**Background**

A regional plant protection service treats small, wet and steep fields that tractors can't reach. It buys for all its districts by framework tender. It needs a battery-driven, heavy-lift crop-spraying drone that two people take to the field on a pickup. District crews keep it running themselves.

**Goals**

- Carry 40 L of liquid and spray it at up to 7 L/min over a swath of at least 8 m.
- Hover with a full tank on 12.5 kW, from 51.8 V batteries that suit the depots' chargers.
- Empty one tank per charge at 7 L/min, with a quarter of the charge left.
- Give at least 1.7 times the full weight in thrust, for gusts and pull-ups.
- Come down under control with a full tank if one rotor stops.
- Let the crew change the battery and refill without tools, within two minutes, for six sorties in a row at 35 °C.
- Let the crew change a damaged rotor arm in the field with hand tools.

**Constraints**

- In flight, at most 3.2 m across in any direction, for landing on field tracks.
- Packed, at most 1.2 m × 1.5 m on the pickup's bed.
- At most 50 kg with its battery and an empty tank.
- The filling nozzle on the water truck is 50 mm across.
- It works in pesticide mist, fertiliser, dust and sun, and is hosed down daily.
- 2,000 aircraft a year. The tender price is to stay under 15,000 euros with one battery, which leaves about 8,000 euros for making it.

## Design

**What 40 L in the air asks for**

I budget 40 kg for the aircraft with its battery. My present estimate is 43 kg, so I size everything for 83 kg, or 814 N. Shared by six rotors, that is 136 N each in a hover. The worst case for arms and body is full thrust, 264 N a rotor.

**Six rotors inside 3.2 m**

With 60 mm between discs, a 3.2 m circle holds 5.2 m² of disc with four rotors, 5.0 m² with six and 4.5 m² with eight. Four would hover on the least power, but can't balance the load after one stops. Eight need two more motors, controllers and hinges for less disc area. With six, I can shut down the rotor opposite the failed one. The other four still give 4 × 264 = 1,056 N.

The largest discs that fit six ways are about 1.03 m. They need arms some 100 mm longer, and the packed nose arm would then pass the 1.2 m width. I take 880 mm. The closest rotors stand 941 mm apart, which leaves 60 mm between tips.

A hovering rotor needs 6.1 N m at 2,950 rpm; full thrust takes 12 N m at 4,100 rpm. A direct-drive outrunner rated at 7.8 N m, with a 12 N m peak, does this without a reducer. Full thrust is therefore for seconds only. The controllers bear 80 A, and 150 A at peak, against 42 and 114 A. Each shaft runs in a 6001 and a 6901 ball bearing.

**A heavy tank between two beams**

A tank slung under a closed deck would lift the arms and legs by about 190 mm. I let it drop between two beams instead, resting on 45° rails. The centre of 40 L then lies within 10 mm, fore and aft, of the centre of the six rotors, so trim hardly changes as it empties.

A carbon shell would be lighter, but the price aim rules out its lay-up work. Two sawn 6063-T6 boxes, 31.75 × 57.15 × 1.6 mm, join two moulded end frames of PA6-GF30. At full thrust the three rear rotors put at most 510 N m into the pair near mid-length. That is no more than 68 MPa in each beam across its screw holes, with no credit for the weights behind.

The rear side arms stand above their deck. A cross beam and an upper strap make a girder with it, 61.9 mm deep between the sheets' middles. The moment 783 mm from the rotor is 207 N m, so strap and deck each carry 3.3 kN.

**Folding six arms onto a pickup**

Arms that fold down would hit the ground: a side rotor sits 664 mm from its hinge, and the hinges are under 500 mm up. So all arms fold sideways. The rear side arms lie 62 mm higher than the front ones and pass over them with 22 mm between tubes. Clips on the beams hold the side arms. Nose and tail arms swing 101° across the ends, and their own sleeves lock them there.

The arm is a 40 × 37 mm carbon tube. Where its inner spigot ends, 544 mm from the rotor, 144 N m gives 85 MPa. The hinge sees 175 N m, too much to leave to an 8 mm bolt in a loose fork. A sleeve on an M45 × 2 thread wedges the fork's tips onto the knuckle. I estimate that it holds 200 N m, which is a thin margin. If it gives way the aircraft falls, so I ask for 1.5 × 175 = 263 N m, and the lock misses that by 63 N m. How far its cone and thread must grow has still to be worked out and proved on test, at some cost in weight. They must grow mainly in length, since the rear arms' clamps fold to 4 mm above the front sleeves.

**Liquid to the discs**

Nozzles on a wide boom would add something else to fold. Two spinning discs need none. They hang from the rear side arms, about 690 mm from the centre line and under the rotors, whose wash carries the droplets down. At 4 L/min and 7,400 rpm the rim runs at 26 m/s, and 0.067 kg/s × 26² takes about 45 W. At that speed the motor's rated 0.06 N m gives 46 W, so 4 L/min is its limit.

The diaphragm pump gives 8 L/min at 0.35 MPa. An 8 mm hose runs inside each rear side arm to a shut-off valve that closes without current.

**258 A past a compass**

The battery sits at the rear, the distribution board in front. Both main leads run side by side through the right beam, so their fields nearly cancel at the compass. Leads of 50 mm² lose about 23 W per metre at 258 A. A PP duct keeps them off the metal and the screw points. Arm leads run inside the tubes, with slack beside each hinge bolt.

**Making 2,000 a year**

- That volume pays for moulds and dies. Frames, leg sockets, blades and atomizer bodies are moulded in glass-filled nylon, with about 1° of draft on most walls. Steel sleeves take the main screws' clamping force past the frames' floors.
- Hinges, pods, motor bases and bells are die-cast in A380 with draft, then machined only at mating faces, holes and threads.
- Decks are laser-cut, so they stay flat sheet with holes.
- The tank is rotationally moulded in HDPE, which allows wide radii and a 3 mm wall without a core.
- Motors' stators and magnets, controllers, battery, pump, valves, radar, antennas and carbon tubes are bought.

**Assembly, washing and repair**

Beams join the frames first. Pump, board, sockets, skids and decks follow, then the complete arms, avionics, covers, tank, battery and propellers. Under the front cover, four screws free the avionics plate, which opens the hatch over the board. Foam and rubber bungs close the arm sockets and beams that lead into the front frame, and drains empty the floors and motors. The battery lifts out after one spring catch, the tank after two and a hose coupling.

**Check against the brief**

- Payload: met; the tank holds 48 L to the brim, for a load of 40 L.
- Flow: met by calculation; the pump gives 8 L/min against 7, and at 3.5 L/min each disc takes 40 W of its motor's 46 W. Swath: to be tested.
- Hover power: missed by calculation; to be tested. The shafts take 11.3 kW, so 12.5 kW needs drives 90% efficient. The 42 A a rotor that I size the wiring for would be 13.1 kW. The aircraft must come down to my 40 kg budget, where 13.1 × (80/83)^1.5 = 12.4 kW. That passes by only 1%, so the 42 A has to be measured before I work out which pieces give up the 3 kg and what the stronger lock adds.
- Charge left: about 45% by calculation. Average power is two-thirds of 13.1 kW over 5.7 minutes, from 1.55 kWh, without the flight to the field, which has to fit into the 20% above the quarter asked for. To be tested.
- Thrust: 1.95 times the weight where the brief wants 1.7, met by calculation. The arm locks miss their margin at that thrust: 200 / 175 = 1.14, where I ask for 1.5.
- Rotor loss: the thrust is there, but each remaining motor needs about 9.2 N m, above its rating, and yaw control is lost: neighbours turn opposite ways, so the four left can't yaw without tilting the aircraft. The flight controller must therefore shut down the opposite rotor, give up heading and hold the aircraft level as it sinks; the model doesn't yet show one that can. How long hot motors bear 9.2 N m, against the time to land, has to be worked out first. To be tested with a full tank.
- Width in flight: met, 2.89 m at the longest, under 3.2 m.
- Packed: met, about 1.08 × 1.31 m on a space of 1.2 × 1.5 m, with the blades laid along the arms.
- Mass: met on the 43 kg estimate, with 50 kg allowed; to be weighed.
- Two-minute turnround and six hot sorties: no tools are needed; time and lead temperature are to be tested.
- Filling nozzle: met, the opening is 55 mm across its narrow side and the nozzle 50 mm.
- Arm change with hand tools: a lock sleeve and one hinge bolt free the arm, but its plugs lie under the covers, and a rear side arm's hose runs to a tee under the body; to be tested.
- Wash-down, chemicals, dust and sun: to be tested.
- Cost: not costed; the sum against 8,000 euros is due before release. Sawn beams, the rotationally moulded tank, direct drive and shared hinge parts serve it.

Weak spots that stay open: at 15,000 rpm the disc motors have only 0.038 N m, enough for about 1.2 L/min each, so the finest droplets come slowly. The sump hangs 41 mm above the ground. The lid must be pressed onto its seal by hand until its hooks catch. I have still to ask the buyer whether these three will do. If not, the disc motors need more torque, the legs more length and the lid a latch that pulls it shut.

I have yet to put the stronger lock, the lower weight and a flight controller that can land on four rotors into the model that follows. All three hold up its release, and so do the test with a stopped rotor and the cost sum.

design.py (build123d, millimetres) builds the pieces and their assembly, and ends with product, the parts list, where each made piece names the folder of its shop programs. Its other words: bodies: what moves as one, the first standing still; joins: how the copies of a body hold; joints: a tree, each at 0 in the pose drawn; stops: copies that meet at the end of a range; cables: drawn only; order: each copy with the way it comes from, and how far; show: about six seconds of the product at work; limbs: a latch, tab or flap that bends as part of its piece; carries: the load of its use; yearly: how many are made in a year; spec: the ratings, loads, sizes and flows of such a product; drives: what moves each axis; tools: tool points with their payload; balances: it walks, flies, swims or balances; tolerances: datums, sizes and fits that matter, by piece. Part 1 of 5:

FILE: design.py
"""Six-rotor crop-spraying drone with a tank for 40 L (48 to the brim), folding arms and two centrifugal atomizers. The nose points to -y."""

import math
from collections import defaultdict
from functools import cache

from build123d import *


DRAFT = 1  # degrees, on mouldings
CAST_DRAFT = 2  # degrees, on die castings
SHUT_DRAFT = 3  # degrees, on edges along which one half of a mould shuts on the other
CORNER_R, ROOT_FILLET = 1.5, 0.6  # inside a moulding: between its walls, and at the roots of ribs and tubes
STOCK = 0.6  # left on cast faces that are machined
CLEAR = {3: 3.4, 4: 4.5, 5: 5.5}  # clearance holes

# Body
FLOOR_Z, FLOOR_T = 403, 4  # top of the frames' floors, and their thickness
BELLY_Z = FLOOR_Z - FLOOR_T
FRAME_WALL, FRAME_R = 3.5, 10
RIB_T, RIB_H = 2.4, 9  # floor ribs
DRAIN_D = 3  # one in each cell between the ribs
LIMITER = (5.3, 8, 12, 1)  # headed tubes under the screws that clamp nylon: bore, outside, head and its thickness
BEAM_W, BEAM_H, BEAM_WALL = 31.75, 57.15, 1.6  # 1 1/4 x 2 1/4 inch box section
BEAM_X, BEAM_Y, BEAM_OPEN, BEAM_OPEN_DEPTH = 161, (-256, 319), (-214, 293), 2  # toward both ends the inboard wall is milled away, to let the leads out
LANE_X, LANE_Z = BEAM_X - 6.2, (416, 424.5, 436.5)  # the leads lie one above the other in each beam, in the left one a thin one lowest
BATTERY_LANE_Z = (437, 450.5)  # the battery's minus and plus, over an arm's lead in the right beam
LINER_Y, LINER_W, LINER_WALL, LINER_FLOOR_Z = (-208, 287), 15.8, 1.2, 412.5  # a plastic duct keeps them off the metal and over the screws' points
CROSS_BEAM_Y, CROSS_BEAM_L, CROSS_BOLT_X = 405, 270, (-122, -50, 50, 122)  # the web between rear deck and strap
BEAM_BOLT_X, BEAM_BOLT_Y = 167, (-245, -200, 262, 308)
BEAM_SLEEVE, BEAM_SLEEVE_HOLE, SLEEVE_LEAD_IN = (7.938, 5.45), 8, 0.3  # 5/16 inch tube that keeps the bolts from crushing the beams
DECK_Z, DECK_T, REAR_DECK_T = FLOOR_Z + BEAM_H, 3.04, 4.76  # the rear side arms stand on their deck alone
DECK_TOP, REAR_DECK_TOP = DECK_Z + DECK_T, DECK_Z + REAR_DECK_T
HATCH, AVIONICS, AVIONICS_T = (-100, 100, -310, -208), (-50, 50, -322, -192), 2.28  # the front deck's opening over the board, and the plate that bridges it
FRONT_Y, FRONT_BACK_Y, FRONT_HALF_W = -388, -183, 187
BAND_Z, BAND_STEP, FRONT_RIM_Z = 471, 3, 499
REAR_Y, BAY_Y, HORN_Y, HORN_X = 438, 306, 248, 120
REAR_RIM_Z, REAR_FLARE_Z, REAR_TUCK = 525, (424, 452), 16
REAR_FLOOR_R = (3, FRAME_WALL / 2)  # between its floor and its walls: outside and inside
RAIL_Y, RAIL_WALL, RAIL_SCREW_Y, RAIL_SCREW_Z = (-127, 147), 1.6, (-118, 10, 138), 452
HOLDER_T, HOLDER_R, HOLDER_HALF_W, HOLDER_Y, HOLDER_Z = 2.28, 3, 111, (199, 318), 226  # battery holder
HOLDER_TOP, HOLDER_NOTCH = BELLY_Z - LIMITER[3], (242, 391)  # its flanges; ahead of that y its walls end at that z
GUIDE, GUIDE_Y, GUIDE_Z, GUIDE_BEVEL, GUIDE_PLAY = (9.525, 19.05), 226, (232, 388), 30, 0.5  # bars that lead the battery to its socket and take its side loads
CATCH_W, CATCH_T, CATCH_SET, CATCH_BARB, CATCH_LEDGE, CATCH_SCREWS = 28, 2.8, 9.6, 5, 72, (-10, 10)  # spring catches for tank and battery, from between their screws
BATTERY_CATCH_Z, TANK_CATCH_Y = 370, 162

# Covers
COVER_WALL, GASKET_T = 2.5, 1
FRONT_COVER_TOP, FRONT_COVER_SLOPE = (-290, 541), 7  # a point (y, z) of the top, and its fall toward the nose
REAR_COVER_KNEE_Z, REAR_COVER_TOP_Z, NOTCH_HALF_W, NOTCH_Y = 534, 559, 60, 346
POST_AT, POST_Z, POST_D, POST_H, POST_BLEND = (136, -345), 576, 36, 64, 4  # positioning antennas on their cones
FRONT_PAD_AT, FRONT_PAD = (70, 18), (40, 92)  # on the sloping top
REAR_PAD_AT, REAR_PAD = (97, 378), (46, 72)
PAD_T, PAD_RECESS = 1, 0.6
TAB_W, TAB_T, TAB_DROP, TAB_SEAT = 12, 4, 15, 1.5  # tabs that take the covers' screws, and the wall in front of them

# Arms
TUBE_D, TUBE_BORE = 40, 37  # carbon fibre tube 40 x 37
LOW_ARM_Z = FLOOR_Z + BEAM_H / 2
HIGH_ARM_Z = REAR_DECK_TOP + BEAM_H / 2  # the rear arms fold across the front ones
FRONT_PIVOT, FRONT_SWEEP, FRONT_FOLD = (220, -323), -12, 84
REAR_PIVOT, REAR_SWEEP, REAR_FOLD = (248, 387), 8, 98
SIDE_ARM_L, END_ARM_L = 664, 470  # from the hinge to the rotor
SIDE_NECK, END_NECK, END_RISE = 42, 112, 8  # from the frame's wall to the hinge; nose and tail arms rise
TAIL_L, TAIL_D, TAIL_BORE = 33, 48, 41  # half the length of a socket's tail
TAIL_RIBS, TAIL_RIB = (-21, 21), (9.6, 34)  # their places; thickness and half width
TAIL_SCREWS = [(x, y) for x in TAIL_RIBS for y in (-28.5, 28.5)]
TAIL_PINS, TAIL_PIN = [(x, math.copysign(18, x)) for x in TAIL_RIBS], (4, 16)  # two spring pins in each face locate a socket and take the shear; diameter and length
WINDOW_W, SOCKET_FLANGE_X, SOCKET_FLANGE = 71, (TAIL_L + 1, TAIL_L + 5.5), (38, 31.5)
FORK_GAP, FORK_H, CHEEK_Z, FORK_BACK, FORK_SIDE = 44, 60, 27.5, 27, 24
FORK_PLAY, FORK_CAST_GAP, FORK_MILLED, FORK_CUTTER = 0.05, 42.6, (-18, -10), 15.875  # the cheeks are milled parallel from that x and y outward
CONE_X, CONE_R = (34, 43), (30.5, 28.9)  # the cheeks' tips, which the sleeve wedges onto the knuckle's pads
LOCK_PAD, SLEEVE_FLOOR = (31, 41.5, -9.5, 9.5), 47  # the pads; the bottom of the sleeve's cone, 3.5 clear of the tips
HINGE_D, BUSH_D, SHOULDER_FIT = 8, 10, 0.03  # shoulder screws are ground that far under their reamed holes
LUG_R, LUG_Z = 16, (15, 21)
LOCK_THREAD, LOCK_PITCH, LOCK_X, LOCK_TRAVEL = 45, 2, (46, 66), 10  # M45 x 2
SPIGOT_D, SPIGOT_END, SPIGOT_FILLET, KNUCKLE_BORE = 36.8, 120, 2.5, 30
TUBE_START, RIVET_X, RIVET_HOLE = LOCK_X[1] + 3, 105, 4.1  # sealant fills the gap to the shoulder; two rivets clock the bonded tube and back the glue
BUNG_D, BUNG_T, SIDE_BUNG_X, END_BUNG_X, WEEP = 39.5, 6, 14, 35, (46, 3)  # foam bungs close the bores that lead into the frames; place and size of the drain before them
LEAD_Z, COAX_Z = 5, -8  # over a socket's axis
SLEEVE_D, SLEEVE_X = 70, (36, 56, 64)
END_FOLD = math.degrees(math.atan2(FORK_BACK, FORK_SIDE) + math.acos(FORK_GAP / 2 / math.hypot(FORK_BACK, FORK_SIDE)))
ROD_X, ROD_L, RAKE = 396, 105, 12  # radio rods; they and the atomizers lean aft
CLIP_W, CLIP_T, CLIP_FOOT, CLIP_JAW, CLIP_MOUTH = 20, 4, 7, 7, 35  # it lets the tube go at about 50 N
CLIP_SCREWS, CLIP_EARS = (-7, 7), (-16, 16)  # under the beam; the tall rear clips are screwed to its flank too
FRONT_CLIP_L, REAR_CLIP_L = 340, 268  # from the hinge, along the folded arm, clear of the rear arms' pods and atomizers

# Pod, about the point where the rotor's axis meets the tube's
POD_Z, POD_R, POD_X, POD_HALF_W = (21, 25), 53, -178, 31
SADDLE_R, SPLIT = 23.5, 1.5
CLAMP_X, CLAMP_Y, CLAMP_L, EAR_Z = (-155, 0), 26.5, 44, -12
MOTOR_SCREWS = [(x, y) for x in (-14, 14) for y in (-28.5, 28.5)]
MOTOR_DRAINS, MOTOR_DRAIN_D = [(x, y) for x in (-24.5, 24.5) for y in (-15, 15)], 4  # rain and wash water that enter by the bell leave the four cells of the motor's base through the pod
HOOD_SCREWS = [(x, y) for x in (-168, -68) for y in (-27, 27)]
HOOD_END, HOOD_TOP, HOOD_WALL = -57, 54, 2
ESC_X, ESC_W, ESC_H, FIN_H = (-150, -72), 40, 22, 9
HOOD_WINDOW, HOOD_COLLAR, HOOD_VENTS = (46, 28, -100), 6, (-150, -125, -100)  # the downwash enters over the fins, and leaves by notches at the foot
LEAD_SLOT, HOSE_SLOT = (-110, 30, 16), (18, 26)  # ways out of the tube, clear of the clamps: the first one's middle; length and width
PEG_X, PEG_D = -40, 6  # a peg in a hole of the tube sets the rotor's place and tilt
WRAP_L, WRAP_D = 36, 40.8  # extra plies on the front tubes, inboard of the pod
KEEL_X, KEEL_Z, KEEL_SEAT_Z, KEEL_RAMP = (-192, -26), -38, -32.5, (-54, 32)  # from there, at that angle, its end rises over the folded front arm
TUBE_END = 50

# Motor, in the pod's heights
BASE_Z, SPIGOT_Z, HUB_D, HUB_TOP = 28.5, 23.5, 34, 63
SPIGOT_RELIEF = 0.3  # under the base's spigot, so that only its flange bears on the pod
STATOR_D, STATOR_BORE, STATOR_Z, SLOTS = 96, 74, (34, 60), 36
RING_D, RING_BORE, RING_Z = 105, 97, (33, 62)
BELL_D, BELL_Z, BELL_ROOF, BELL_TOP = 110, (31.5, 73), 68, 71  # its rim and the boss for the hub; the roof's inside and outside
INTAKE_R, INTAKES, FAN_VANES = (23, 30), 6, 12  # air enters round the boss; vanes drive it out and down through the stator's slots, and it leaves under the rim
SHAFT_D, SHAFT_END, SHAFT_HEAD = 12, 20.8, (16, 2.5)
LOW_BEARING, TOP_BEARING = (28, 8, 17.1), (24, 6, 15.8)  # 6001 and 6901: outside, width, inner ring
TOP_BEARING_Z = 55

# Propeller
PROP_R, PIVOT_X, ROOT_R = 440, 35, 16
HUB_W, HUB_T, HUB_BLOCK, STRAP_T, WASHER_T = 30, 15.5, 18.5, 3.04, 0.5
SHOULDER, SHOULDER_SEAT, BLADE_BUSH = (8, 20), 4.5, (12, 12)  # each pivot is let into the hub and held by the strap, in double shear; the bush's diameter and length
PIVOT_POSITION = 0.05  # the zone that the axis of each pivot's hole keeps to, in hub and strap
HUB_SCREWS = [(x, y) for x in (-12, 12) for y in (-9, 9)]
ROOT_Z = BELL_Z[1] + HUB_T
STRAP_Z = ROOT_Z - SHOULDER_SEAT + SHOULDER[1] - STRAP_T
WAVE_GAP = 0.7  # a wave spring under the strap presses a shim on each blade with 60 N, so it stays where it is folded
ROOT_T = STRAP_Z - ROOT_Z - 2 * WASHER_T - WAVE_GAP
BLADE_SWING = 90 + math.degrees(math.atan2(PIVOT_X - HUB_BLOCK, HUB_W / 2) - math.asin(ROOT_R / math.hypot(PIVOT_X - HUB_BLOCK, HUB_W / 2)))
BLADE = [  # from the pivot: span, leading edge, trailing edge, pitch angle, thickness
    (18, 15.5, -15.5, 0, 5.8), (34, 21, -25, 7, 5.8), (58, 27, -41, 16, 5.5), (88, 32, -54, 18, 5), (135, 32, -51, 16, 4.5), (200, 28, -43, 13, 4.2),
    (275, 23, -34, 10.5, 3.6), (340, 19, -27, 9, 3), (382, 14, -23, 8, 2.4), (PROP_R - PIVOT_X, 3, -18, 8, 1.8)]
BLADE_EDGE, CAMBER, ROOT_WEB = 1.1, 0.035, 4.4
ROOT_END, ROOT_DRAFT, GUSSET_W, GUSSET_FLARE = 24, 2, 5, 3  # the root's trailing rim runs out along the blade as a gusset

# Tank: height, half width, front, back
TANK = [(68, 84, -164, 60), (130, 138, -170, 189), (461, 142, -173, 193), (497, 178, -174, 194), (540, 176, -172, 192), (566, 164, -150, 182)]
TANK_WALL, TANK_EDGE, TANK_FIELD = 3, 18, 54
NECK_AT, NECK, NECK_TILT = (-113, 5, 590), (98, 162), 13
MOUTH, MOUTH_R = (62, 126), 25
SUMP_Y, SUMP_HOLE, SUMP_R, SUMP_L, SUMP_PORT_Z, SUMP_BOSS, SUMP_THREAD = -80, 36, 30, 27, -14, 23.4, (16.662, 1.337)  # G3/8
TANK_PARTING, TANK_LUG_L, TANK_LUG_Z, TANK_LUG_X = 503, 24, 464, (168, BEAM_X + BEAM_W / 2 + CATCH_SET)  # lugs before and behind each rail; the rear ones are the catches' ledges too
LID, LID_Z, LID_WALL, COLLAR_T, COLLAR_RIM_Z = (116, 184), (5, 24, 27.5), 2.5, 3.5, 22
LID_PIN, LID_LUG_Y, LUG_STEP, LID_HEEL = (-65, 13), 30, 4.7, -72
VENT_AT, LID_PIN_L, LID_PIN_GROOVE = (12, 30), 77, 74.4
HOOK_Y, HOOK_W, HOOK_X, BARB, BARB_RAMP, HOOK_TAB = (-16, 36), 16, 61, 0.8, 12, 19  # lifting the tab at a hook's foot bends it off its catch
LID_SWING = 180 + math.degrees(math.asin((LID_PIN[1] - COLLAR_T) / math.hypot(LID_HEEL - LID_PIN[0], LID_Z[2] - LID_PIN[1])) - math.atan2(LID_Z[2] - LID_PIN[1], LID_HEEL - LID_PIN[0]))

# Landing gear
LEG_D, LEG_WALL, LEG_BEND, LEG_SPLAY = 28.575, 1.5, 60, 17.5  # 1 1/8 inch tube
FRONT_LEG_TURN, REAR_LEG_AT, REAR_LEG_TURN = 40, (176, 378), 15
LEG_OFFSET, LEG_SEAT, LEG_SOCKET_L, LEG_SOCKET_D, LEG_BORE, LEG_BOLT, LEG_FLANGE_T = 33, 9, 64, 35.5, 29, 44, 4
LEG_DRAFT = 0.6  # of the socket, inside and out
SKID_Z, ARCH, ARCH_RUN = 20, 18, (128, 218)
FOOT_L = 50
BAR_D, BAR_WALL, BAR_FLAT, BAR_BEND = 15.875, 1.2, 28, 48
STAY_D = 12.7
FRONT_BAR_Z, REAR_BAR_Z, REAR_BAR_BOW = 116, 152, (135, 232)
COLLAR_L, COLLAR_WALL, COLLAR_SLIT, COLLAR_EAR, COLLAR_BOLT = 30, 3, 2, 4, 31
STAY_LUG_X, STAY_LUG_T = 88, 2.28

# Atomizer, down from the arm's axis
ATOMIZER_X = -217
STALK_D, STALK_WALL, STALK_Z = 25.4, 1.2, (-27, -192.5)
STALK_SOCKET_Z, STALK_BOLT_Z, STALK_PIN_Z = -62, -46, -181
SHELL_D, SHELL_Z = 50, (-166, -228)
BARREL_D, BARREL_Z, BULKHEAD_Z, SHROUD_D, SHELL_SCREW_Z = 43, (-212, -272), -244, 62, -220
SPINNER_D, SPINNER_L, SPINNER_SHAFT, SPINNER_SCREWS = 28, 40, 5, 9.5
DISC_D, DISC_Z, VANES = 68, -277, 18
VALVE_X, PORT_Z = 38, -256
FEED_R, GUARD_R, FEED_WALL = 13, 4, 1.8  # insides of the tube that leads the liquid down into the disc's well, and of the one that keeps it off the shaft
SPINNER_FLAT, DISC_HUB_Z = 2, DISC_Z + 12  # the flat on the motor's shaft; the top of the disc's hub

# Equipment
ARM_LEAD, BATTERY_LEAD, PHASE_LEAD, LAMP_LEAD, COAX, HOSE = 10, 12, 4, 3, 2.5, 8  # diameters
PUMP_AT, PUMP_HEAD, PUMP_D, PUMP_L, PUMP_SCREWS = (91, -236), (72, 70), 62, 146, 26
METER_AT = (0, -250)
HOSE_CLIP_X, HOSE_CLIP_Y = 4, (-125, 180)
BATTERY, BATTERY_Y, BATTERY_TOP = (216, 100), 251, 544  # 14 cells, 30 Ah
DOCK_Y, DOCK, DOCK_TAIL, DOCK_GAP = 328, (96, 30, 24), (60, 14, 35), 2  # the battery's socket, its part under the deck, and the room over it
BOARD, BOARD_Y, BOARD_Z, BOARD_T = (124, 112), -248, 416, 2  # distribution board
BOARD_HOLES = [(x, y) for x in (-30, 30) for y in (-50, 50)]
EDGE_X = BOARD[0] / 2
PLUGS = {  # on the board: piece, the middle of the mated pair, and its heading
    "nose": ("Power plug", 0, -36, -90), "front right": ("Power plug", EDGE_X, -43, 0), "front left": ("Power plug", -EDGE_X, -43, 180),
    "rear left": ("Power plug", EDGE_X, -17, 0), "rear right": ("Power plug", -EDGE_X, -17, 180), "tail": ("Power plug", -EDGE_X, 9, 180),
    "controller": ("Harness plug", -54, 31, 0), "lamp": ("Signal plug", -26, 14, 0), "radar": ("Signal plug", -26, 26, 0),
    "meter": ("Meter plug", -26, 38, 0), "pump": ("Pump plug", -EDGE_X, 48, 180), "plus": ("Battery terminal", 8, 32, -20), "minus": ("Battery terminal", 12, 2, 0),
}
PLUG_SIZES = {"Power plug": (48, 25, 12), "Pump plug": (22, 12, 6.5), "Harness plug": (12, 12.5, 22), "Signal plug": (11, 8.5, 22), "Meter plug": (8.5, 9, 22), "Phase plug": (18, 19, 7.5)}
POWER_PINS = {"Power plug": ([(-18, 7), (-18, -7)], 5.2), "Pump plug": ([(-8.5, 2.5), (-8.5, -2.5)], 1.9), "Battery terminal": ([(0, 0)], 10.5)}  # places and holes
TERMINAL, LUG_H, LUG_L = 24, 18.5, 32  # screw terminals for the battery's leads; height and length of the lug


# ---------------------------------------------------------------- features that many pieces share

X, Y, Z = Vector(1, 0, 0), Vector(0, 1, 0), Vector(0, 0, 1)
CUT = Mode.SUBTRACT


def tan(degrees):
    return math.tan(math.radians(degrees))


def heading(degrees):
    return Vector(math.cos(math.radians(degrees)), math.sin(math.radians(degrees)), 0)


def spot(place, x=0, y=0, z=0):
    """A point of a place's own coordinates."""
    return (place * Pos(x, y, z)).position


def way(place, x=0, y=0, z=0):
    """A direction of a place's own coordinates."""
    return spot(place, x, y, z) - spot(place)


def facing(at, z_dir):
    return Plane(origin=at, z_dir=z_dir).location


def rect(x0, x1, y0, y1):
    return [(x0, y0), (x1, y0), (x1, y1), (x0, y1)]


def centred(w, h, x=0, y=0):
    return rect(x - w / 2, x + w / 2, y - h / 2, y + h / 2)


def both_sides(half):
    """The whole outline from its right half, which runs from front to back."""
    return half + [(-x, y) for x, y in reversed(half)]


def inset(points, by):
    """An anticlockwise outline with its sides moved inward: all by one amount, or each by its own."""
    by = by if isinstance(by, list) else [by] * len(points)
    sides = []
    for (x0, y0), (x1, y1), d in zip(points, points[1:] + points[:1], by):
        length = math.hypot(x1 - x0, y1 - y0)
        a, b = (y0 - y1) / length, (x1 - x0) / length
        sides.append((a, b, a * x0 + b * y0 + d))
    return [((c * e - f * b) / (a * e - d * b), (a * f - d * c) / (a * e - d * b)) for (a, b, c), (d, e, f) in zip(sides[-1:] + sides[:-1], sides)]


def outline(points, r=0, z=0, plane=Plane.XY):
    """A face at height z with rounded corners: one radius, or one for each corner."""
    corners, turns = [Vector(*p, z) for p in points], []
    for before, corner, after, radius in zip(corners[-1:] + corners, corners, corners[1:] + corners[:1], r if isinstance(r, list) else [r] * len(points)):
        back, on = (before - corner).normalized(), (after - corner).normalized()
        half = math.radians(back.get_angle(on)) / 2
        run = min(max(radius, 0) / math.tan(half), 0.495 * (before - corner).length, 0.495 * (after - corner).length)
        turns.append((corner + back * run, corner + (back + on).normalized() * (run * (1 - math.sin(half)) / math.cos(half)), corner + on * run) if run else (corner,))
    edges = []
    for turn, following in zip(turns, turns[1:] + turns[:1]):
        edges += [Edge.make_three_point_arc(*turn)] if len(turn) > 1 else []
        edges.append(Edge.make_line(turn[-1], following[0]))
    return Face(Wire(edges)).moved(plane.location)


def slab(points, z0, z1, r=0, plane=Plane.XY, mode=Mode.ADD):
    extrude(outline(points, r, z0, plane), amount=z1 - z0, dir=plane.z_dir, mode=mode)


def lofted(levels, plane=Plane.XY, ruled=True):
    return Solid.make_loft([outline(points, r, z, plane).outer_wire() for points, r, z in levels], ruled=ruled)


def stack(levels, plane=Plane.XY, mode=Mode.ADD):
    """A body through outlines (points, corner radius, height), with straight sides between them."""
    add(lofted(levels, plane), mode=mode)


def taper(points, z0, z1, r=0, draft=DRAFT, plane=Plane.XY, mode=Mode.ADD):
    """A block that narrows from z0 toward z1."""
    stack([(points, r, z0), (inset(points, abs(z1 - z0) * tan(draft)), r, z1)], plane, mode)


def spindle(points, z0, mid, z1, r=0, draft=DRAFT, plane=Plane.XY, mode=Mode.ADD):
    """A block that narrows both ways from a parting at mid."""
    stack([(inset(points, (mid - z0) * tan(draft)), r, z0), (points, r, mid), (inset(points, (z1 - mid) * tan(draft)), r, z1)], plane, mode)


def revolved(profile, plane):
    return Solid.revolve(Face(Wire.make_polygon([plane.from_local_coords((r, 0, z)) for r, z in profile])), 360, Axis(plane.origin, plane.z_dir))


def turned(profile, plane=Plane.XY, mode=Mode.ADD):
    """A body of revolution about the plane's z from (radius, height) points."""
    add(revolved(profile, plane), mode=mode)


def edges_at(part, z):
    """The edges that lie level at height z."""
    return part.edges().filter_by(lambda edge: all(abs((edge @ t).Z - z) < 0.01 for t in (0, 0.5, 1)))


def circle_at(part, r, z):
    """The round edge at height z whose radius is nearest to r."""
    return min(edges_at(part, z).filter_by(GeomType.CIRCLE), key=lambda edge: abs(edge.radius - r))


def post(places, d, z0, z1, draft=0, plane=Plane.XY, mode=Mode.ADD):
    """Round bosses, or holes, of diameter d at z0 that narrow toward z1."""
    tip = d / 2 - abs(z1 - z0) * tan(draft)
    add([revolved([(0, z0), (d / 2, z0), (tip, z1), (0, z1)], Plane(plane.location * Pos(x, y))) for x, y in places], mode=mode)


def ribs(lines, z0, z1, t=RIB_T, draft=DRAFT, turns=(0,)):
    """Drafted ribs, each from (x0, y0) to (x1, y1) along x or y, repeated at turns about z."""
    feet = [rect(min(x0, x1) - t / 2, max(x0, x1) + t / 2, min(y0, y1) - t / 2, max(y0, y1) + t / 2) for x0, y0, x1, y1 in lines]
    add([lofted([(foot, 0, z0), (inset(foot, abs(z1 - z0) * tan(draft)), 0, z1)], Plane(Rot(0, 0, turn))) for foot in feet for turn in turns])


def hole(at, along, d, depth, **more):
    """A drilled hole; more: tap, tap_depth, pitch, ream, countersink."""
    return dict(at=Vector(at), along=Vector(along).normalized(), d=d, depth=depth, **more)


def drill(holes):
    """Cuts drilled holes, with their points; threads are drawn at the major diameter."""
    drills = []
    for h in holes:
        r, deep = h.get("ream", h["d"]) / 2, h["depth"]
        mouth = [(h["tap"] / 2, -0.5), (h["tap"] / 2, h["tap_depth"]), (r, h["tap_depth"])] if "tap" in h else [(r, -0.5)]
        if "countersink" in h:
            mouth = [(h["countersink"] / 2, -0.5), (h["countersink"] / 2, 0), (r, h["countersink"] / 2 - r)]
        drills.append(revolved([(0, -0.5), *mouth, (r, deep), (0, deep + r * 0.6)], Plane(origin=h["at"], z_dir=h["along"])))
    add(drills, mode=CUT)


ALONG_X = Plane.YZ  # for things that are turned about x
ACROSS = Plane(origin=(0, 0, 0), x_dir=(1, 0, 0), z_dir=(0, -1, 0))  # outlines in x and z


# ---------------------------------------------------------------- where the arms and legs stand

def tail_place(pivot, sweep, z):
    """The middle of a side socket's tail, with x along the arm."""
    return Pos(*pivot, z) * Rot(0, 0, sweep) * Pos(-SIDE_NECK - TAIL_L, 0, 0)


def fork_place(neck, rise):
    """The hinge, seen from the socket's tail."""
    return Rot(0, -rise, 0) * Pos(TAIL_L + neck, 0, 0)


TAILS = {
    "nose": Pos(0, FRONT_Y + TAIL_L, LOW_ARM_Z) * Rot(0, 0, -90),
    "front right": tail_place(FRONT_PIVOT, FRONT_SWEEP, LOW_ARM_Z),
    "front left": tail_place((-FRONT_PIVOT[0], FRONT_PIVOT[1]), 180 - FRONT_SWEEP, LOW_ARM_Z),
    "rear right": tail_place(REAR_PIVOT, REAR_SWEEP, HIGH_ARM_Z),
    "rear left": tail_place((-REAR_PIVOT[0], REAR_PIVOT[1]), 180 - REAR_SWEEP, HIGH_ARM_Z),
    "tail": Pos(0, REAR_Y - TAIL_L, LOW_ARM_Z) * Rot(0, 0, 90),
}
FRONT_ARMS, REAR_SIDE_ARMS = ("nose", "front right", "front left"), ("rear right", "rear left")


def xy(point):
    return (point.X, point.Y)


def tail_screws(arms):
    return [xy(spot(TAILS[arm], x, y)) for arm in arms for x, y in TAIL_SCREWS]


def tail_pins(arms, up=1):
    return [xy(spot(TAILS[arm], x, y * up)) for arm in arms for x, y in TAIL_PINS]


def beam_bolts(rows):
    return [(side * BEAM_BOLT_X, y) for side in (1, -1) for y in rows]


def facet(arm, along):
    """A point of the frame's wall that stands square to a side arm."""
    return xy(spot(TAILS[arm], TAIL_L, along))


def leg_place(turn):
    """A leg's axis seen from its flange, whose x points outboard; z runs down the leg."""
    return Pos(LEG_OFFSET, 0, 0) * Rot(0, 0, turn) * Rot(0, 180 - LEG_SPLAY, 0)


def leg_flange(end, side):
    if end == "front":
        return TAILS["front right" if side > 0 else "front left"] * Pos(0, 0, BELLY_Z - LOW_ARM_Z)
    return Pos(side * REAR_LEG_AT[0], REAR_LEG_AT[1], BELLY_Z) * Rot(0, 0, 90 - side * (90 - REAR_LEG_TURN)) * Pos(-LEG_OFFSET, 0, 0)


def leg(end, side):
    return leg_flange(end, side) * leg_place(side * FRONT_LEG_TURN if end == "front" else 0)


def leg_point(end, side, z):
    return spot(leg(end, side), 0, 0, (BELLY_Z - z) / math.cos(math.radians(LEG_SPLAY)))


FRONT_PLAN = both_sides([(143, FRONT_Y), facet("front right", -48), facet("front right", 40), (FRONT_HALF_W, FRONT_BACK_Y)])
REAR_PLAN = both_sides([(HORN_X, BAY_Y), (HORN_X, HORN_Y), (205, HORN_Y), facet("rear right", -46), facet("rear right", 44), (186, REAR_Y)])


# ---------------------------------------------------------------- body

def front_plan(z, by=0):
    """The front frame's outline at height z."""
    return inset(FRONT_PLAN, by - (z - LOW_ARM_Z) * tan(DRAFT) - BAND_STEP * (z > BAND_Z))


def rear_plan(z, by=0):
    """The rear frame's outline at height z; its flanks tuck in below the deck."""
    tuck = REAR_TUCK * (z <= REAR_FLARE_Z[0])
    flanks = [0, 0, tuck, tuck * 1.1, tuck / 2]
    return inset(REAR_PLAN, [by - (z - HIGH_ARM_Z) * tan(DRAFT) + t for t in flanks + [0] + flanks[::-1] + [0]])


def front_tub(by=0, top=FRONT_RIM_Z):
    """The front frame's outside, or with by the room that far inside it."""
    heights = (BELLY_Z + by * FLOOR_T / FRAME_WALL, BAND_Z, BAND_Z + 2 * BAND_STEP, top)
    with BuildPart() as tub:
        stack([(front_plan(z, by), FRAME_R - by, z) for z in heights])
        fillet(tub.edges().group_by(Axis.Z)[0], 4.5 - by)
    return tub.part


def rear_tub(by=0, top=REAR_RIM_Z):
    heights = (BELLY_Z + by * FLOOR_T / FRAME_WALL, *REAR_FLARE_Z, top)
    radii = [4 + by, *[FRAME_R - by] * 5]
    with BuildPart() as tub:
        stack([(rear_plan(z, by), radii + radii[::-1], z) for z in heights])
        fillet(tub.edges().group_by(Axis.Z)[0], REAR_FLOOR_R[by > 0])
    return tub.part


def window_way(arm):
    """Windows are cut square to the frame, along x or y."""
    return Vector(*(round(v) for v in way(TAILS[arm], 1, 0, 0)))


def window(arm, reach=10, mode=CUT):
    """The way of a socket's tail through the wall."""
    out, deep = window_way(arm), FRAME_WALL + (4 if arm == "tail" else 3)  # past the round at the wall's foot
    skew = way(TAILS[arm], 0, 1, 0).dot(out) * (deep - FRAME_WALL / 2)
    opening = outline(rect(-WINDOW_W / 2 - skew, WINDOW_W / 2 - skew, -BEAM_H / 2, BEAM_H / 2 + 1.5), 0, TAIL_L - deep, Plane(TAILS[arm] * ALONG_X.location))
    extrude(opening, amount=reach, dir=out, mode=mode)


def beam_window(side, reach=10, mode=CUT):
    """The way of a beam through the front frame's back wall. Sealant fills the gap round it."""
    start = FRONT_BACK_Y - FRAME_WALL - 3
    slab(rect(side * BEAM_X - BEAM_W / 2 - 0.6, side * BEAM_X + BEAM_W / 2 + 0.6, FLOOR_Z, DECK_Z + 0.8), -start - reach, -start, plane=ACROSS, mode=mode)


def cover_screws(plan, rim, places):
    """Where a cover's screws enter the frame: z points out of the wall. places: (side of the outline, share along it)."""
    z, found = rim - TAB_DROP / 2, []
    for k, share in places:
        a, b = Vector(*plan(z)[k], z), Vector(*plan(z)[k + 1], z)
        along = (b - a).normalized()
        out = (along.cross(Z) - Z * tan(DRAFT)).normalized()
        found.append(Plane(origin=a + (b - a) * share, x_dir=along, z_dir=out).location)
    return found


FRONT_COVER_SCREWS = cover_screws(front_plan, FRONT_RIM_Z, [(2, 0.6), (3, 0.3), (3, 0.7), (4, 0.4)]) + cover_screws(lambda z: front_plan(z)[-1:] + front_plan(z), FRONT_RIM_Z, [(0, 0.2), (0, 0.8)])
REAR_COVER_SCREWS = cover_screws(rear_plan, REAR_RIM_Z, [(2, 0.45), (5, 0.25), (5, 0.75), (8, 0.55)])
PUMP_HOLES = [(PUMP_AT[0] + a * PUMP_SCREWS, PUMP_AT[1] + b * PUMP_SCREWS) for a in (-1, 1) for b in (-1, 1)]
METER_HOLES = [(METER_AT[0] + x, METER_AT[1]) for x in (-14, 14)]
BOARD_POSTS = [(x, BOARD_Y + y) for x, y in BOARD_HOLES]
GROMMET_HOLE = 25
FRONT_LEAD_HOLE = (-87, -210)  # for the leads of radar, pump and flow meter
REAR_HOSE_HOLES = [(side * 72, 346) for side in (1, -1)]
FRONT_DRAINS = [(side * x, y) for side in (1, -1) for x, rows in ((44, (-326, -286, -275, -194)), (56, (-326, -286, -275, -194)), (110, (-275, -194))) for y in rows]
REAR_DRAINS = [(side * x, y) for side in (1, -1) for x, rows in ((40, (324, 366, 378)), (52, (324, 366, 378)), (110, (320,))) for y in rows]
BREATHERS, BREATHER_D = cover_screws(lambda z: front_plan(z)[-1:] + front_plan(z), 448, [(0, 0.15), (0, 0.85)]), 6
LIMITER_SEAT = LIMITER[1] - 0.05
REAR_LEG_BOLTS = [xy(spot(leg_flange("rear", side), x, y)) for side in (1, -1) for x, y in TAIL_SCREWS]


def tab_plane(screw):
    """Where a cover's tab bears on the frame: y points inward."""
    return Plane(origin=spot(screw, 0, 0, -TAB_SEAT), x_dir=way(screw, 1, 0, 0), z_dir=Z)


def tab_pockets(screws):
    for at in screws:
        lean = TAB_DROP * tan(DRAFT)
        stack([(rect(-TAB_W / 2 - 0.6, TAB_W / 2 + 0.6, 0.6 * lean, 3), 0, -0.6 * TAB_DROP), (rect(-TAB_W / 2 - 1, TAB_W / 2 + 1, -0.6 * lean, 3), 0, 0.6 * TAB_DROP)], tab_plane(at), CUT)


def wall_holes(places, d=CLEAR[3]):
    return [hole(spot(at), -way(at, 0, 0, 1), d, FRAME_WALL + 0.5) for at in places]


FRONT_WALL_HOLES = wall_holes(FRONT_COVER_SCREWS) + wall_holes(BREATHERS, BREATHER_D)


@cache
def front_frame_moulding():
    with BuildPart() as frame:
        add(front_tub())
        add(front_tub(FRAME_WALL, FRONT_RIM_Z + 1), mode=CUT)
        for arm in FRONT_ARMS:
            window(arm)
        for side in (1, -1):
            beam_window(side)
        tab_pockets(FRONT_COVER_SCREWS)
        back, front = FRONT_BACK_Y - 3, FRONT_Y + 3
        ribs([(0, -322, 0, back), (-142, -236, 142, -236), (-104, -280, 104, -280), (-104, -320, 104, -320)], FLOOR_Z - 0.5, FLOOR_Z + RIB_H)
        ribs([(side * x, front, side * x, back) for side in (1, -1) for x in (50, 104)], FLOOR_Z - 0.5, FLOOR_Z + RIB_H - 0.5)
        post(BOARD_POSTS, 7.5, FLOOR_Z - 0.5, BOARD_Z, DRAFT)
        post(BOARD_POSTS, 2.5, BOARD_Z, FLOOR_Z, 0.5, mode=CUT)
        post(tail_screws(FRONT_ARMS) + beam_bolts(BEAM_BOLT_Y[:2]), LIMITER_SEAT, BELLY_Z, FLOOR_Z, mode=CUT)
        post([xy(spot(STAY_LUG, 0, STAY_LUG_BOLT))], CLEAR[5], BELLY_Z, FLOOR_Z, mode=CUT)
        post(FRONT_DRAINS, DRAIN_D, BELLY_Z, FLOOR_Z, mode=CUT)
        post(PUMP_HOLES + METER_HOLES, CLEAR[4], BELLY_Z, FLOOR_Z, mode=CUT)
        post([FRONT_LEAD_HOLE], GROMMET_HOLE, BELLY_Z, FLOOR_Z, mode=CUT)
    return frame.part


def make_front_frame():
    with BuildPart() as frame:
        add(front_frame_moulding())
        drill(FRONT_WALL_HOLES)
    return frame.part


def rear_notches(mode=CUT):
    for arm in REAR_SIDE_ARMS:  # open at the top: these sockets drop in with the deck
        taper(centred(12, WINDOW_W + 3, TAIL_L - 2), REAR_RIM_Z + 1 - HIGH_ARM_Z, -BEAM_H / 2 - 0.5, draft=SHUT_DRAFT, plane=Plane(TAILS[arm]), mode=mode)
    for side in (1, -1):  # for the beams
        taper(centred(BEAM_W + 0.4, 18, side * BEAM_X, HORN_Y), FLOOR_Z, REAR_RIM_Z + 3, draft=-SHUT_DRAFT, mode=mode)
    taper(centred(2 * NOTCH_HALF_W + 2, 16, 0, BAY_Y), REAR_RIM_Z + 1, REAR_DECK_TOP + DOCK[2] - 3, draft=SHUT_DRAFT, mode=mode)  # for the battery's nose


@cache
def rear_frame_moulding():
    with BuildPart() as frame:
        add(rear_tub())
        add(rear_tub(FRAME_WALL, REAR_RIM_Z + 1), mode=CUT)
        window("tail")
        rear_notches()
        tab_pockets(REAR_COVER_SCREWS)
        ribs([(-100, 330, 100, 330), (-100, 372, 100, 372), (0, BAY_Y + 4, 0, 372)], FLOOR_Z - 0.5, FLOOR_Z + RIB_H)
        ribs([(side * x, BAY_Y + 4, side * x, REAR_Y - 4) for side in (1, -1) for x in (46, 100)], FLOOR_Z - 0.5, FLOOR_Z + RIB_H - 0.5)
        post(tail_screws(["tail"]) + beam_bolts(BEAM_BOLT_Y[2:]) + REAR_LEG_BOLTS, LIMITER_SEAT, BELLY_Z, FLOOR_Z, mode=CUT)
        post(REAR_DRAINS, DRAIN_D, BELLY_Z, FLOOR_Z, mode=CUT)
        post(REAR_HOSE_HOLES, GROMMET_HOLE, BELLY_Z, FLOOR_Z, mode=CUT)
    return frame.part


def make_rear_frame():
    with BuildPart() as frame:
        add(rear_frame_moulding())
        drill(wall_holes(REAR_COVER_SCREWS))
    return frame.part


def clip_place(end, side):
    """An arm clip under its beam: x points to the folded tube. Also how far out and up the tube lies."""
    pivot, turn, along, z = (FRONT_PIVOT, FRONT_SWEEP + FRONT_FOLD, FRONT_CLIP_L, LOW_ARM_Z) if end == "front" else (REAR_PIVOT, REAR_SWEEP - REAR_FOLD, REAR_CLIP_L, HIGH_ARM_Z)
    tube, out = Vector(*pivot) + heading(turn) * along, turn % 180 - 90
    reach = (tube.X - BEAM_X) / heading(out).X
    root = tube - heading(out) * reach
    return Pos(side * root.X, root.Y, FLOOR_Z) * Rot(0, 0, 90 - side * (90 - out)), reach, z - FLOOR_Z


def beam_holes():
    """In the right beam; they lie alike above and below its middle, so the left beam is the same piece turned over."""
    bolts = [hole((BEAM_BOLT_X - BEAM_X, y, BEAM_H / 2), -Z, BEAM_SLEEVE_HOLE, BEAM_H + 1) for y in BEAM_BOLT_Y]
    clips = [spot(clip_place(end, 1)[0], x) for end in ("front", "rear") for x in CLIP_SCREWS] + [Vector(BEAM_X + HOSE_CLIP_X, y) for y in HOSE_CLIP_Y]
    clips = [hole((p.X - BEAM_X, p.Y, up * BEAM_H / 2), -Z * up, 2.8, BEAM_WALL + 1) for p in clips for up in (1, -1)]
    flank = [(y, up * (RAIL_SCREW_Z - LOW_ARM_Z)) for y in RAIL_SCREW_Y for up in (1, -1)] + [(TANK_CATCH_Y, z) for z in CATCH_SCREWS] + [(spot(clip_place("rear", 1)[0], 0, y).Y, 0) for y in CLIP_EARS]
    return bolts + clips + [hole((BEAM_W / 2, y, z), -X, 2.8, BEAM_WALL + 1) for y, z in flank]


def box_section(start, end):
    slab(rect(-BEAM_W / 2, BEAM_W / 2, start, end), -BEAM_H / 2, BEAM_H / 2)
    slab(rect(BEAM_WALL - BEAM_W / 2, BEAM_W / 2 - BEAM_WALL, start, end), BEAM_WALL - BEAM_H / 2, BEAM_H / 2 - BEAM_WALL, mode=CUT)


def make_side_beam():
    with BuildPart() as beam:
        box_section(*BEAM_Y)
        for ends in zip(BEAM_Y, BEAM_OPEN):
            slab(rect(-BEAM_W / 2, BEAM_OPEN_DEPTH - BEAM_W / 2, *sorted(ends)), -BEAM_H / 2, BEAM_H / 2, mode=CUT)
        drill(beam_holes())
    return beam.part


CROSS_BEAM_HOLES = [hole((0, y, BEAM_H / 2), -Z, BEAM_SLEEVE_HOLE, BEAM_H + 1) for y in CROSS_BOLT_X]
CROSS_BOLTS = [(x, CROSS_BEAM_Y) for x in CROSS_BOLT_X]


def make_cross_beam():
    with BuildPart() as beam:
        box_section(-CROSS_BEAM_L / 2, CROSS_BEAM_L / 2)
        drill(CROSS_BEAM_HOLES)
    return beam.part


def liner_section():
    """The duct across its length, from the beam's floor inside: outline and hollow. It stands on two legs."""
    half, t, floor, top = LINER_W / 2, LINER_WALL, LINER_FLOOR_Z - FLOOR_Z - BEAM_WALL, BEAM_H - 2 * BEAM_WALL - 0.4
    return both_sides([(half - t, floor - t), (half - t, 0), (half, 0), (half, top)]), rect(t - half, half - t, floor, top - t)


def make_beam_liner():
    section, hollow = liner_section()
    with BuildPart() as liner:
        slab(section, -LINER_Y[1], -LINER_Y[0], plane=ACROSS)
        slab(hollow, -LINER_Y[1], -LINER_Y[0], plane=ACROSS, mode=CUT)
    return liner.part


BEAM_BUNG = inset(centred(BEAM_W, BEAM_H), BEAM_WALL - 0.3)
BEAM_BUNG_HOLES = [((LANE_X - BEAM_X, z - LOW_ARM_Z), d) for z, d in zip(LANE_Z, (LAMP_LEAD, ARM_LEAD, ARM_LEAD))]
BATTERY_BUNG_HOLES = [BEAM_BUNG_HOLES[1], *[((LANE_X - BEAM_X, z - LOW_ARM_Z), BATTERY_LEAD) for z in BATTERY_LANE_Z]]


def make_beam_bung():  # shuts each end of the left beam and holds the leads off its edges; the slits to the holes aren't drawn
    return plate(BEAM_BUNG, 0.5, BUNG_T, holes=[([at], d) for at, d in BEAM_BUNG_HOLES])


def make_battery_lead_bung():  # the same in the right beam; the slits to the holes aren't drawn
    return plate(BEAM_BUNG, 0.5, BUNG_T, holes=[([at], d) for at, d in BATTERY_BUNG_HOLES])


def make_beam_sleeve():
    with BuildPart() as sleeve:
        turned(rect(BEAM_SLEEVE[1] / 2, BEAM_SLEEVE[0] / 2, 0, BEAM_H))
        chamfer(sleeve.edges().group_by(Axis.Z)[0].sort_by(SortBy.RADIUS)[-1], SLEEVE_LEAD_IN)
    return sleeve.part


def rail_section():
    """The tank rail across its length, from the beam's upper outer corner: outline and hollow."""
    rise = TANK[2][0] - TANK[2][1] + BEAM_X + BEAM_W / 2 - DECK_Z  # the tank's 45 degree shoulder, above that corner
    wedge = [(-27, 0), (RAIL_WALL, 0), (RAIL_WALL, rise - 8), (-8, rise - 8), (-27, rise - 27)]
    return [wedge[0], (0, 0), (0, -15), (RAIL_WALL, -15), *wedge[2:]], inset(wedge, RAIL_WALL)


RAIL_L = RAIL_Y[1] - RAIL_Y[0]
RAIL_HOLES = [hole((RAIL_WALL, y - sum(RAIL_Y) / 2, RAIL_SCREW_Z - DECK_Z), -X, 3.9, RAIL_WALL + 1) for y in RAIL_SCREW_Y]


def make_tank_rail():
    section, hollow = rail_section()
    with BuildPart() as rail:
        slab(section, -RAIL_L / 2, RAIL_L / 2, plane=ACROSS)
        slab(hollow, -RAIL_L / 2, RAIL_L / 2, plane=ACROSS, mode=CUT)
        drill(RAIL_HOLES)
    return rail.part


def plate(points, r, t, windows=(), holes=()):
    """A flat piece of sheet with windows (points, radius) and holes (places, diameter)."""
    with BuildPart() as sheet:
        slab(points, 0, t, r)
        for corners, radius in windows:
            slab(corners, 0, t, radius, mode=CUT)
        for places, d in holes:
            post(places, d, 0, t, mode=CUT)
    return sheet.part


def pinned(blank, holes):
    """A cut sheet with its pins' holes drilled."""
    with BuildPart() as sheet:
        add(blank)
        drill(holes)
    return sheet.part


def pin_holes(places, t):
    return [hole((x, y, t), -Z, TAIL_PIN[0], t + 3) for x, y in places]


AVIONICS_SCREWS = inset(rect(*AVIONICS), 6)
FRONT_DECK_PINS = pin_holes(tail_pins(FRONT_ARMS), DECK_T)
REAR_DECK_PINS = pin_holes(tail_pins(["tail"]) + tail_pins(REAR_SIDE_ARMS, -1), REAR_DECK_T)
REAR_STRAP_PINS = pin_holes(tail_pins(REAR_SIDE_ARMS), REAR_DECK_T)


def front_deck_blank():
    holes = [(tail_screws(FRONT_ARMS) + beam_bolts(BEAM_BOLT_Y[:2]), CLEAR[5]), (AVIONICS_SCREWS, CLINCH_NUT[0])]
    return plate(front_plan(DECK_Z, FRAME_WALL + 1.5), 8, DECK_T, [(rect(*HATCH), 15)], holes)


def make_front_deck():  # ties the three front sockets to the beams
    return pinned(front_deck_blank(), FRONT_DECK_PINS)


def make_avionics_plate():  # lifts off with its units, which lays all plugs, terminals and fuses bare
    return plate(rect(*AVIONICS), 6, AVIONICS_T, holes=[(AVIONICS_SCREWS, CLEAR[3])])


DOCK_HOLES = [(side * (DOCK[0] / 2 - 7), DOCK_Y) for side in (1, -1)]


def rear_deck_blank():
    windows = [(centred(62, 62, side * 90, 355), 14) for side in (1, -1)] + [(centred(DOCK_TAIL[0] + 3, DOCK_TAIL[1] + 3, 0, DOCK_Y), 5)]
    holes = [(tail_screws(["tail", *REAR_SIDE_ARMS]) + beam_bolts(BEAM_BOLT_Y[2:]) + CROSS_BOLTS, CLEAR[5]), (DOCK_HOLES, 4.8)]
    return plate(rear_plan(DECK_Z, FRAME_WALL + 0.7), 8, REAR_DECK_T, windows, holes)


def make_rear_deck():
    return pinned(rear_deck_blank(), REAR_DECK_PINS)


def rear_strap_blank():
    corners = [xy(spot(TAILS["rear right"], x, y)) for x, y in ((-32, -37), (28, -37), (28, 37))]
    front, back = CROSS_BEAM_Y - BEAM_W / 2, CROSS_BEAM_Y + BEAM_W / 2
    holes = [(tail_screws(REAR_SIDE_ARMS) + CROSS_BOLTS, CLEAR[5])]
    return plate(both_sides([(100, front), *corners, (BEAM_X, back)]), 5, REAR_DECK_T, holes=holes)


def make_rear_strap():  # with deck and cross beam it forms a girder between the rear side sockets; 3.3 kN at full thrust
    return pinned(rear_strap_blank(), REAR_STRAP_PINS)


HOLDER_EDGE = BEAM_BOLT_X + 11
HOLDER_BREAK = 0.3  # of the cut edges, brushed on both faces of the blank
HOLDER_SLOTS = [(x, BATTERY_Y) for x in (-80, -40, 0, 40, 80)]
HOLDER_SLOT, HOLDER_WINDOW, HOLDER_WINDOW_AT = (14, 64), (50, 110), (273, 305)
GUIDE_SCREW_Z = (250, *[BATTERY_CATCH_Z + z for z in CATCH_SCREWS])
GUIDE_HOLES = [hole((GUIDE[0] / 2, 0, z), -X, 2.8, GUIDE[0] + 1) for z in GUIDE_SCREW_Z]

def make_battery_holder():
    t, r, w, low = HOLDER_T, HOLDER_R, HOLDER_HALF_W, HOLDER_Z
    half = [(w + t, low - t), (w + t, HOLDER_TOP - t), (HOLDER_EDGE, HOLDER_TOP - t), (HOLDER_EDGE, HOLDER_TOP), (w, HOLDER_TOP), (w, low)]
    radii = [r + t, r, 0, 0, r + t, r]
    with BuildPart() as holder:
        slab(both_sides(half), -HOLDER_Y[1], -HOLDER_Y[0], radii + radii[::-1], ACROSS)
        slab(rect(-HOLDER_EDGE, HOLDER_EDGE, HOLDER_Y[0], HOLDER_NOTCH[0]), HOLDER_NOTCH[1], HOLDER_TOP, mode=CUT)
        for x, y in HOLDER_SLOTS:
            slab(centred(*HOLDER_SLOT, x, y), low - t, low, HOLDER_SLOT[0] / 2 - 1, mode=CUT)
        slab(centred(*HOLDER_WINDOW, *HOLDER_WINDOW_AT), -w - t, w + t, 15, ALONG_X, CUT)
        cut_faces = holder.faces().filter_by(lambda face: 2 * face.area / face.outer_wire().length < t)
        chamfer(cut_faces.edges().filter_by(lambda edge: abs(edge.length - t) > 0.01), HOLDER_BREAK)
        post([(GUIDE_Y, z) for z in GUIDE_SCREW_Z], 3.9, -w - t, w + t, plane=ALONG_X, mode=CUT)
        post(beam_bolts(BEAM_BOLT_Y[2:]), 6, HOLDER_TOP - t, HOLDER_TOP, mode=CUT)
    return holder.part


def make_battery_guide():
    half, rise = GUIDE[0] / 2, GUIDE[0] / 2 * tan(GUIDE_BEVEL)
    with BuildPart() as guide:
        slab([(-half, GUIDE_Z[0]), (half, GUIDE_Z[0]), (half, GUIDE_Z[1] + rise), (-half, GUIDE_Z[1] - rise)], -GUIDE[1] / 2, GUIDE[1] / 2, plane=ACROSS)
        drill(GUIDE_HOLES)
    return guide.part


CATCH_FOOT = 17
CATCH_HOLES = [hole((CATCH_T, 0, z), -X, 3.9, CATCH_T + 1) for z in CATCH_SCREWS]


@cache
def catch_moulding():
    """A cranked spring blade with a ledge. The ramp above it is the thumb tab: about 7 N there lets go. A pull on the ledge draws the blade inward."""
    t, blade_x, tip, ledge = CATCH_T, CATCH_SET, CATCH_SET - CATCH_BARB, CATCH_LEDGE
    side = [(0, -CATCH_FOOT), (t, -CATCH_FOOT), (t, 15), (blade_x + t, 29), (blade_x + t, ledge + 3.2), (tip + 3.6, ledge + 3.2), (tip + 12.6, ledge + 27), (tip + 10, ledge + 28),
            (tip, ledge + 1.5), (tip, ledge), (blade_x, ledge), (blade_x, 29.9), (0, 15.9)]
    with BuildPart() as catch:
        spindle(side, -CATCH_W / 2, 0, CATCH_W / 2, [1, 1, 6, 9, 1, 0.5, 1, 1, 0.5, 0.3, 0.5, 6, 9], 0.55, ACROSS)
    return catch.part


def make_catch():
    with BuildPart() as catch:
        add(catch_moulding())
        drill(CATCH_HOLES)
    return catch.part


def clip_holes(end):
    ears = [hole((BEAM_W / 2 + CLIP_FOOT, y, BEAM_H / 2), -X, 3.9, CLIP_FOOT + 1) for y in CLIP_EARS if end == "rear"]
    return ears + [hole((x, 0, -CLIP_FOOT), Z, 3.9, CLIP_FOOT + 1) for x in CLIP_SCREWS]


@cache
def clip_moulding(end):
    place, reach, rise = clip_place(end, 1)
    half, r, out = CLIP_W / 2, TUBE_D / 2, way(place, 1, 0, 0)
    heel, back = (BEAM_W / 2 + half * abs(out.Y)) / out.X, reach - r - 2  # the heel bears on the beam; the truss meets the ring behind, so both jaws spring alike
    if end == "front":
        truss = [(heel, -CLIP_FOOT), (back, rise - 12), (back, rise + 10), (heel, 38)]
    else:
        truss = [(heel, -CLIP_FOOT), (heel + 20, -CLIP_FOOT), (back, rise - 12), (back, rise + 10), (back - 12, rise + 6), (heel, 38)]
    jaw, throat = Plane(ACROSS.location * Pos(reach, rise)), math.sqrt(r**2 - (CLIP_MOUTH / 2) ** 2)
    with BuildPart() as clip:
        spindle(truss, -half, 0, half, plane=ACROSS)
        for face in (half, -half):  # a pocket on each side leaves a web in the middle
            taper(inset(truss, CLIP_T), face, math.copysign(1.5, face), 1.5, plane=ACROSS, mode=CUT)
        spindle(rect(-BEAM_W / 2 + 2, heel + 3, -CLIP_FOOT, 0), -half + 0.5, 0, half - 0.5, draft=0.6, plane=ACROSS)
        if end == "rear":
            spindle(centred(CLIP_FOOT, 14, heel + CLIP_FOOT / 2, BEAM_H / 2), CLIP_EARS[0] - 6, 0, CLIP_EARS[1] + 6, draft=0.55, plane=ACROSS)
        turned([(0, -half - 1), (r + CLIP_JAW - 0.2, -half - 1), (r + CLIP_JAW, 0), (r + CLIP_JAW - 0.2, half + 1), (0, half + 1)], jaw)
        for up in (1, -1):  # flared lips
            lip = [(10, CLIP_MOUTH / 2 - 1), (26, r + 3), (24, r + 8.5), (9, r + 4)]
            spindle([(x, y * up) for x, y in lip][::up], -half - 0.5, 0, half + 0.5, plane=jaw)
        turned([(0, -half - 2), (r + 0.2, -half - 2), (r, 0), (r + 0.2, half + 2), (0, half + 2)], jaw, CUT)
        mouth = [(0, -CLIP_MOUTH / 2), (throat + 1, -CLIP_MOUTH / 2), (34, -r - 7), (34, r + 7), (throat + 1, CLIP_MOUTH / 2), (0, CLIP_MOUTH / 2)]
        spindle(mouth, -half - 2, 0, half + 2, draft=-DRAFT, plane=jaw, mode=CUT)
    return clip.part


def arm_clip(end):
    with BuildPart() as clip:
        add(clip_moulding(end))
        drill(clip_holes(end))
    return clip.part


def make_front_arm_clip():
    return arm_clip("front")


def make_rear_arm_clip():
    return arm_clip("rear")


# ---------------------------------------------------------------- covers

FRONT_COVER_Z = FRONT_RIM_Z + GASKET_T
FRONT_TOP = Plane(Pos(0, *FRONT_COVER_TOP) * Rot(FRONT_COVER_SLOPE, 0, 0))
REAR_TOP = Plane.XY.offset(REAR_COVER_TOP_Z)
POSTS = [(side * POST_AT[0], POST_AT[1]) for side in (1, -1)]


def front_dome(by=0):
    """The front cover's outside, or with by the room that far inside it."""
    rim, lean = front_plan(FRONT_RIM_Z, by), [15, 19, 21, 30, 21, 19, 15, 14]
    with BuildPart() as dome:
        stack([(rim, FRAME_R - by, FRONT_COVER_Z - by), (inset(rim, 0.3), FRAME_R - by, FRONT_COVER_Z + 7), (inset(rim, lean), 22 - by, FRONT_COVER_Z + 58)])
        split(bisect_by=FRONT_TOP.offset(-by), keep=Keep.BOTTOM)
        fillet(dome.faces().sort_by(Axis.Z)[-1].edges(), 8 - by)
        for x, y in POSTS:
            turned([(0, FRONT_COVER_Z + 9), (33 - by, FRONT_COVER_Z + 9), (21.5 - by, POST_Z - 2 - by), (19.5 - by, POST_Z - by), (0, POST_Z - by)], Plane(Pos(x, y)))
            fillet(dome.edges(Select.NEW), POST_BLEND + by)
    return dome.part


def rear_dome(by=0):
    rim = rear_plan(REAR_RIM_Z)[:6]
    rim = inset(both_sides([(NOTCH_HALF_W, NOTCH_Y), (NOTCH_HALF_W, rim[0][1]), *rim[:3], rim[3], rim[4], rim[5]]), by)
    lean, radii = [3, 8, 6, 14, 20, 20, 19], [8 + by, 6 - by, 4 + by, *[FRAME_R - by] * 5]
    radii += radii[::-1]
    lean, knee, top = lean + [12] + lean[::-1] + [3], REAR_COVER_KNEE_Z, REAR_COVER_TOP_Z - by
    level = lambda z, share: (inset(rim, [0.3 + (far - 0.3) * share for far in lean]), radii, z)
    with BuildPart() as dome:
        if by == COVER_WALL:  # inside, the knee is rounded
            share = CORNER_R / (top - knee)
            blend = [level(knee - CORNER_R, 0), level(knee, share / 4), level(knee + CORNER_R, share)]
            add([lofted([(rim, radii, REAR_RIM_Z - by), blend[0]]), lofted(blend, ruled=False), lofted([blend[-1], level(top, 1)])])
        else:
            stack([(rim, radii, REAR_RIM_Z - by), level(knee, 0), level(top, 1)])
        fillet(dome.faces().sort_by(Axis.Z)[-1].edges(), 5 - by)
    return dome.part


def cover_tabs(screws, rim, inside):
    """Tabs that hang from a cover into its frame."""
    with BuildPart() as tabs:
        for at in screws:
            plane, up = tab_plane(at), rim - tab_plane(at).origin.Z
            grow = up * tan(DRAFT)
            stack([(rect(-TAB_W / 2, TAB_W / 2, grow, TAB_T - 0.07), 0, up - TAB_DROP), (rect(-TAB_W / 2 - 0.3, TAB_W / 2 + 0.3, -grow, TAB_T + 0.07), 0, up)], plane)
            stack([(rect(-TAB_W / 2 - 0.3, TAB_W / 2 + 0.3, -1, TAB_T + 0.07), 0, up), (rect(-TAB_W / 2 - 0.8, TAB_W / 2 + 0.8, -1, TAB_T + 0.35), 0, up + 30)], plane)
        add(inside + Pos(0, 0, rim - 19) * Box(1000, 1000, 40, mode=Mode.PRIVATE), mode=Mode.INTERSECT)
    return tabs.part


def insert_holes(screws):
    return [hole(spot(at, 0, 0, -TAB_SEAT), -way(at, 0, 0, 1), 4, TAB_T + 0.5) for at in screws]


def cover_face(top, pad_at, pad, ridge):
    """Recesses for the pads, and two ridges between them."""
    for side in (1, -1):
        taper(centred(pad[0] + 0.8, pad[1] + 0.8, side * pad_at[0], pad_at[1]), 0.5, -PAD_RECESS, 2.4, 12, top, CUT)
        taper(centred(6, pad[1] + ridge[1], side * ridge[0], pad_at[1] - ridge[1] / 2), -0.3, 0.9, 2, 45, top)


@cache
def front_cover_moulding():
    with BuildPart() as cover:
        add(front_dome())
        add(front_dome(COVER_WALL), mode=CUT)
        add(cover_tabs(FRONT_COVER_SCREWS, FRONT_COVER_Z, front_dome(COVER_WALL / 2)))
        cover_face(FRONT_TOP, FRONT_PAD_AT, FRONT_PAD, (34, 24))
        post(POSTS, 12.4, POST_Z - COVER_WALL, POST_Z, mode=CUT)
    return cover.part


def make_front_cover():
    with BuildPart() as cover:
        add(front_cover_moulding())
        drill(insert_holes(FRONT_COVER_SCREWS))
    return cover.part


@cache
def rear_cover_moulding():
    with BuildPart() as cover:
        add(rear_dome())
        add(rear_dome(COVER_WALL), mode=CUT)
        add(cover_tabs(REAR_COVER_SCREWS, REAR_RIM_Z, rear_dome(COVER_WALL / 2)))
        cover_face(REAR_TOP, REAR_PAD_AT, REAR_PAD, (46, -18))
    return cover.part


def make_rear_cover():
    with BuildPart() as cover:
        add(rear_cover_moulding())
        drill(insert_holes(REAR_COVER_SCREWS))
    return cover.part


def make_front_pad():
    return plate(centred(*FRONT_PAD), 2, PAD_T)


def make_rear_pad():
    return plate(centred(*REAR_PAD), 2, PAD_T)


GASKET_FREE, GASKET_W = 1.5, 9
GASKET_EYES = [(front_plan(FRONT_RIM_Z, GASKET_W), 3)] + [([xy(spot(tab_plane(at).location, *p)) for p in centred(TAB_W + 2, TAB_T + 0.4, 0, TAB_T / 2 + 0.1)], 0.5) for at in FRONT_COVER_SCREWS]


def make_cover_gasket():  # with a slot for each tab; bungs shut the arms' bores and the beams, and sealant the sockets' flanges
    return plate(front_plan(FRONT_RIM_Z), FRAME_R, GASKET_FREE, GASKET_EYES)


# ---------------------------------------------------------------- tank

NECK_TOP = Plane(Pos(*NECK_AT) * Rot(0, -NECK_TILT, 0))
MOUTH_AT, MOUTH_DROP = spot(NECK_TOP.location, 0, 0, -TANK_WALL / 2), MOUTH[0] / 2 * tan(NECK_TILT) + TANK_WALL
SUMP = Pos(0, SUMP_Y, TANK[0][0])
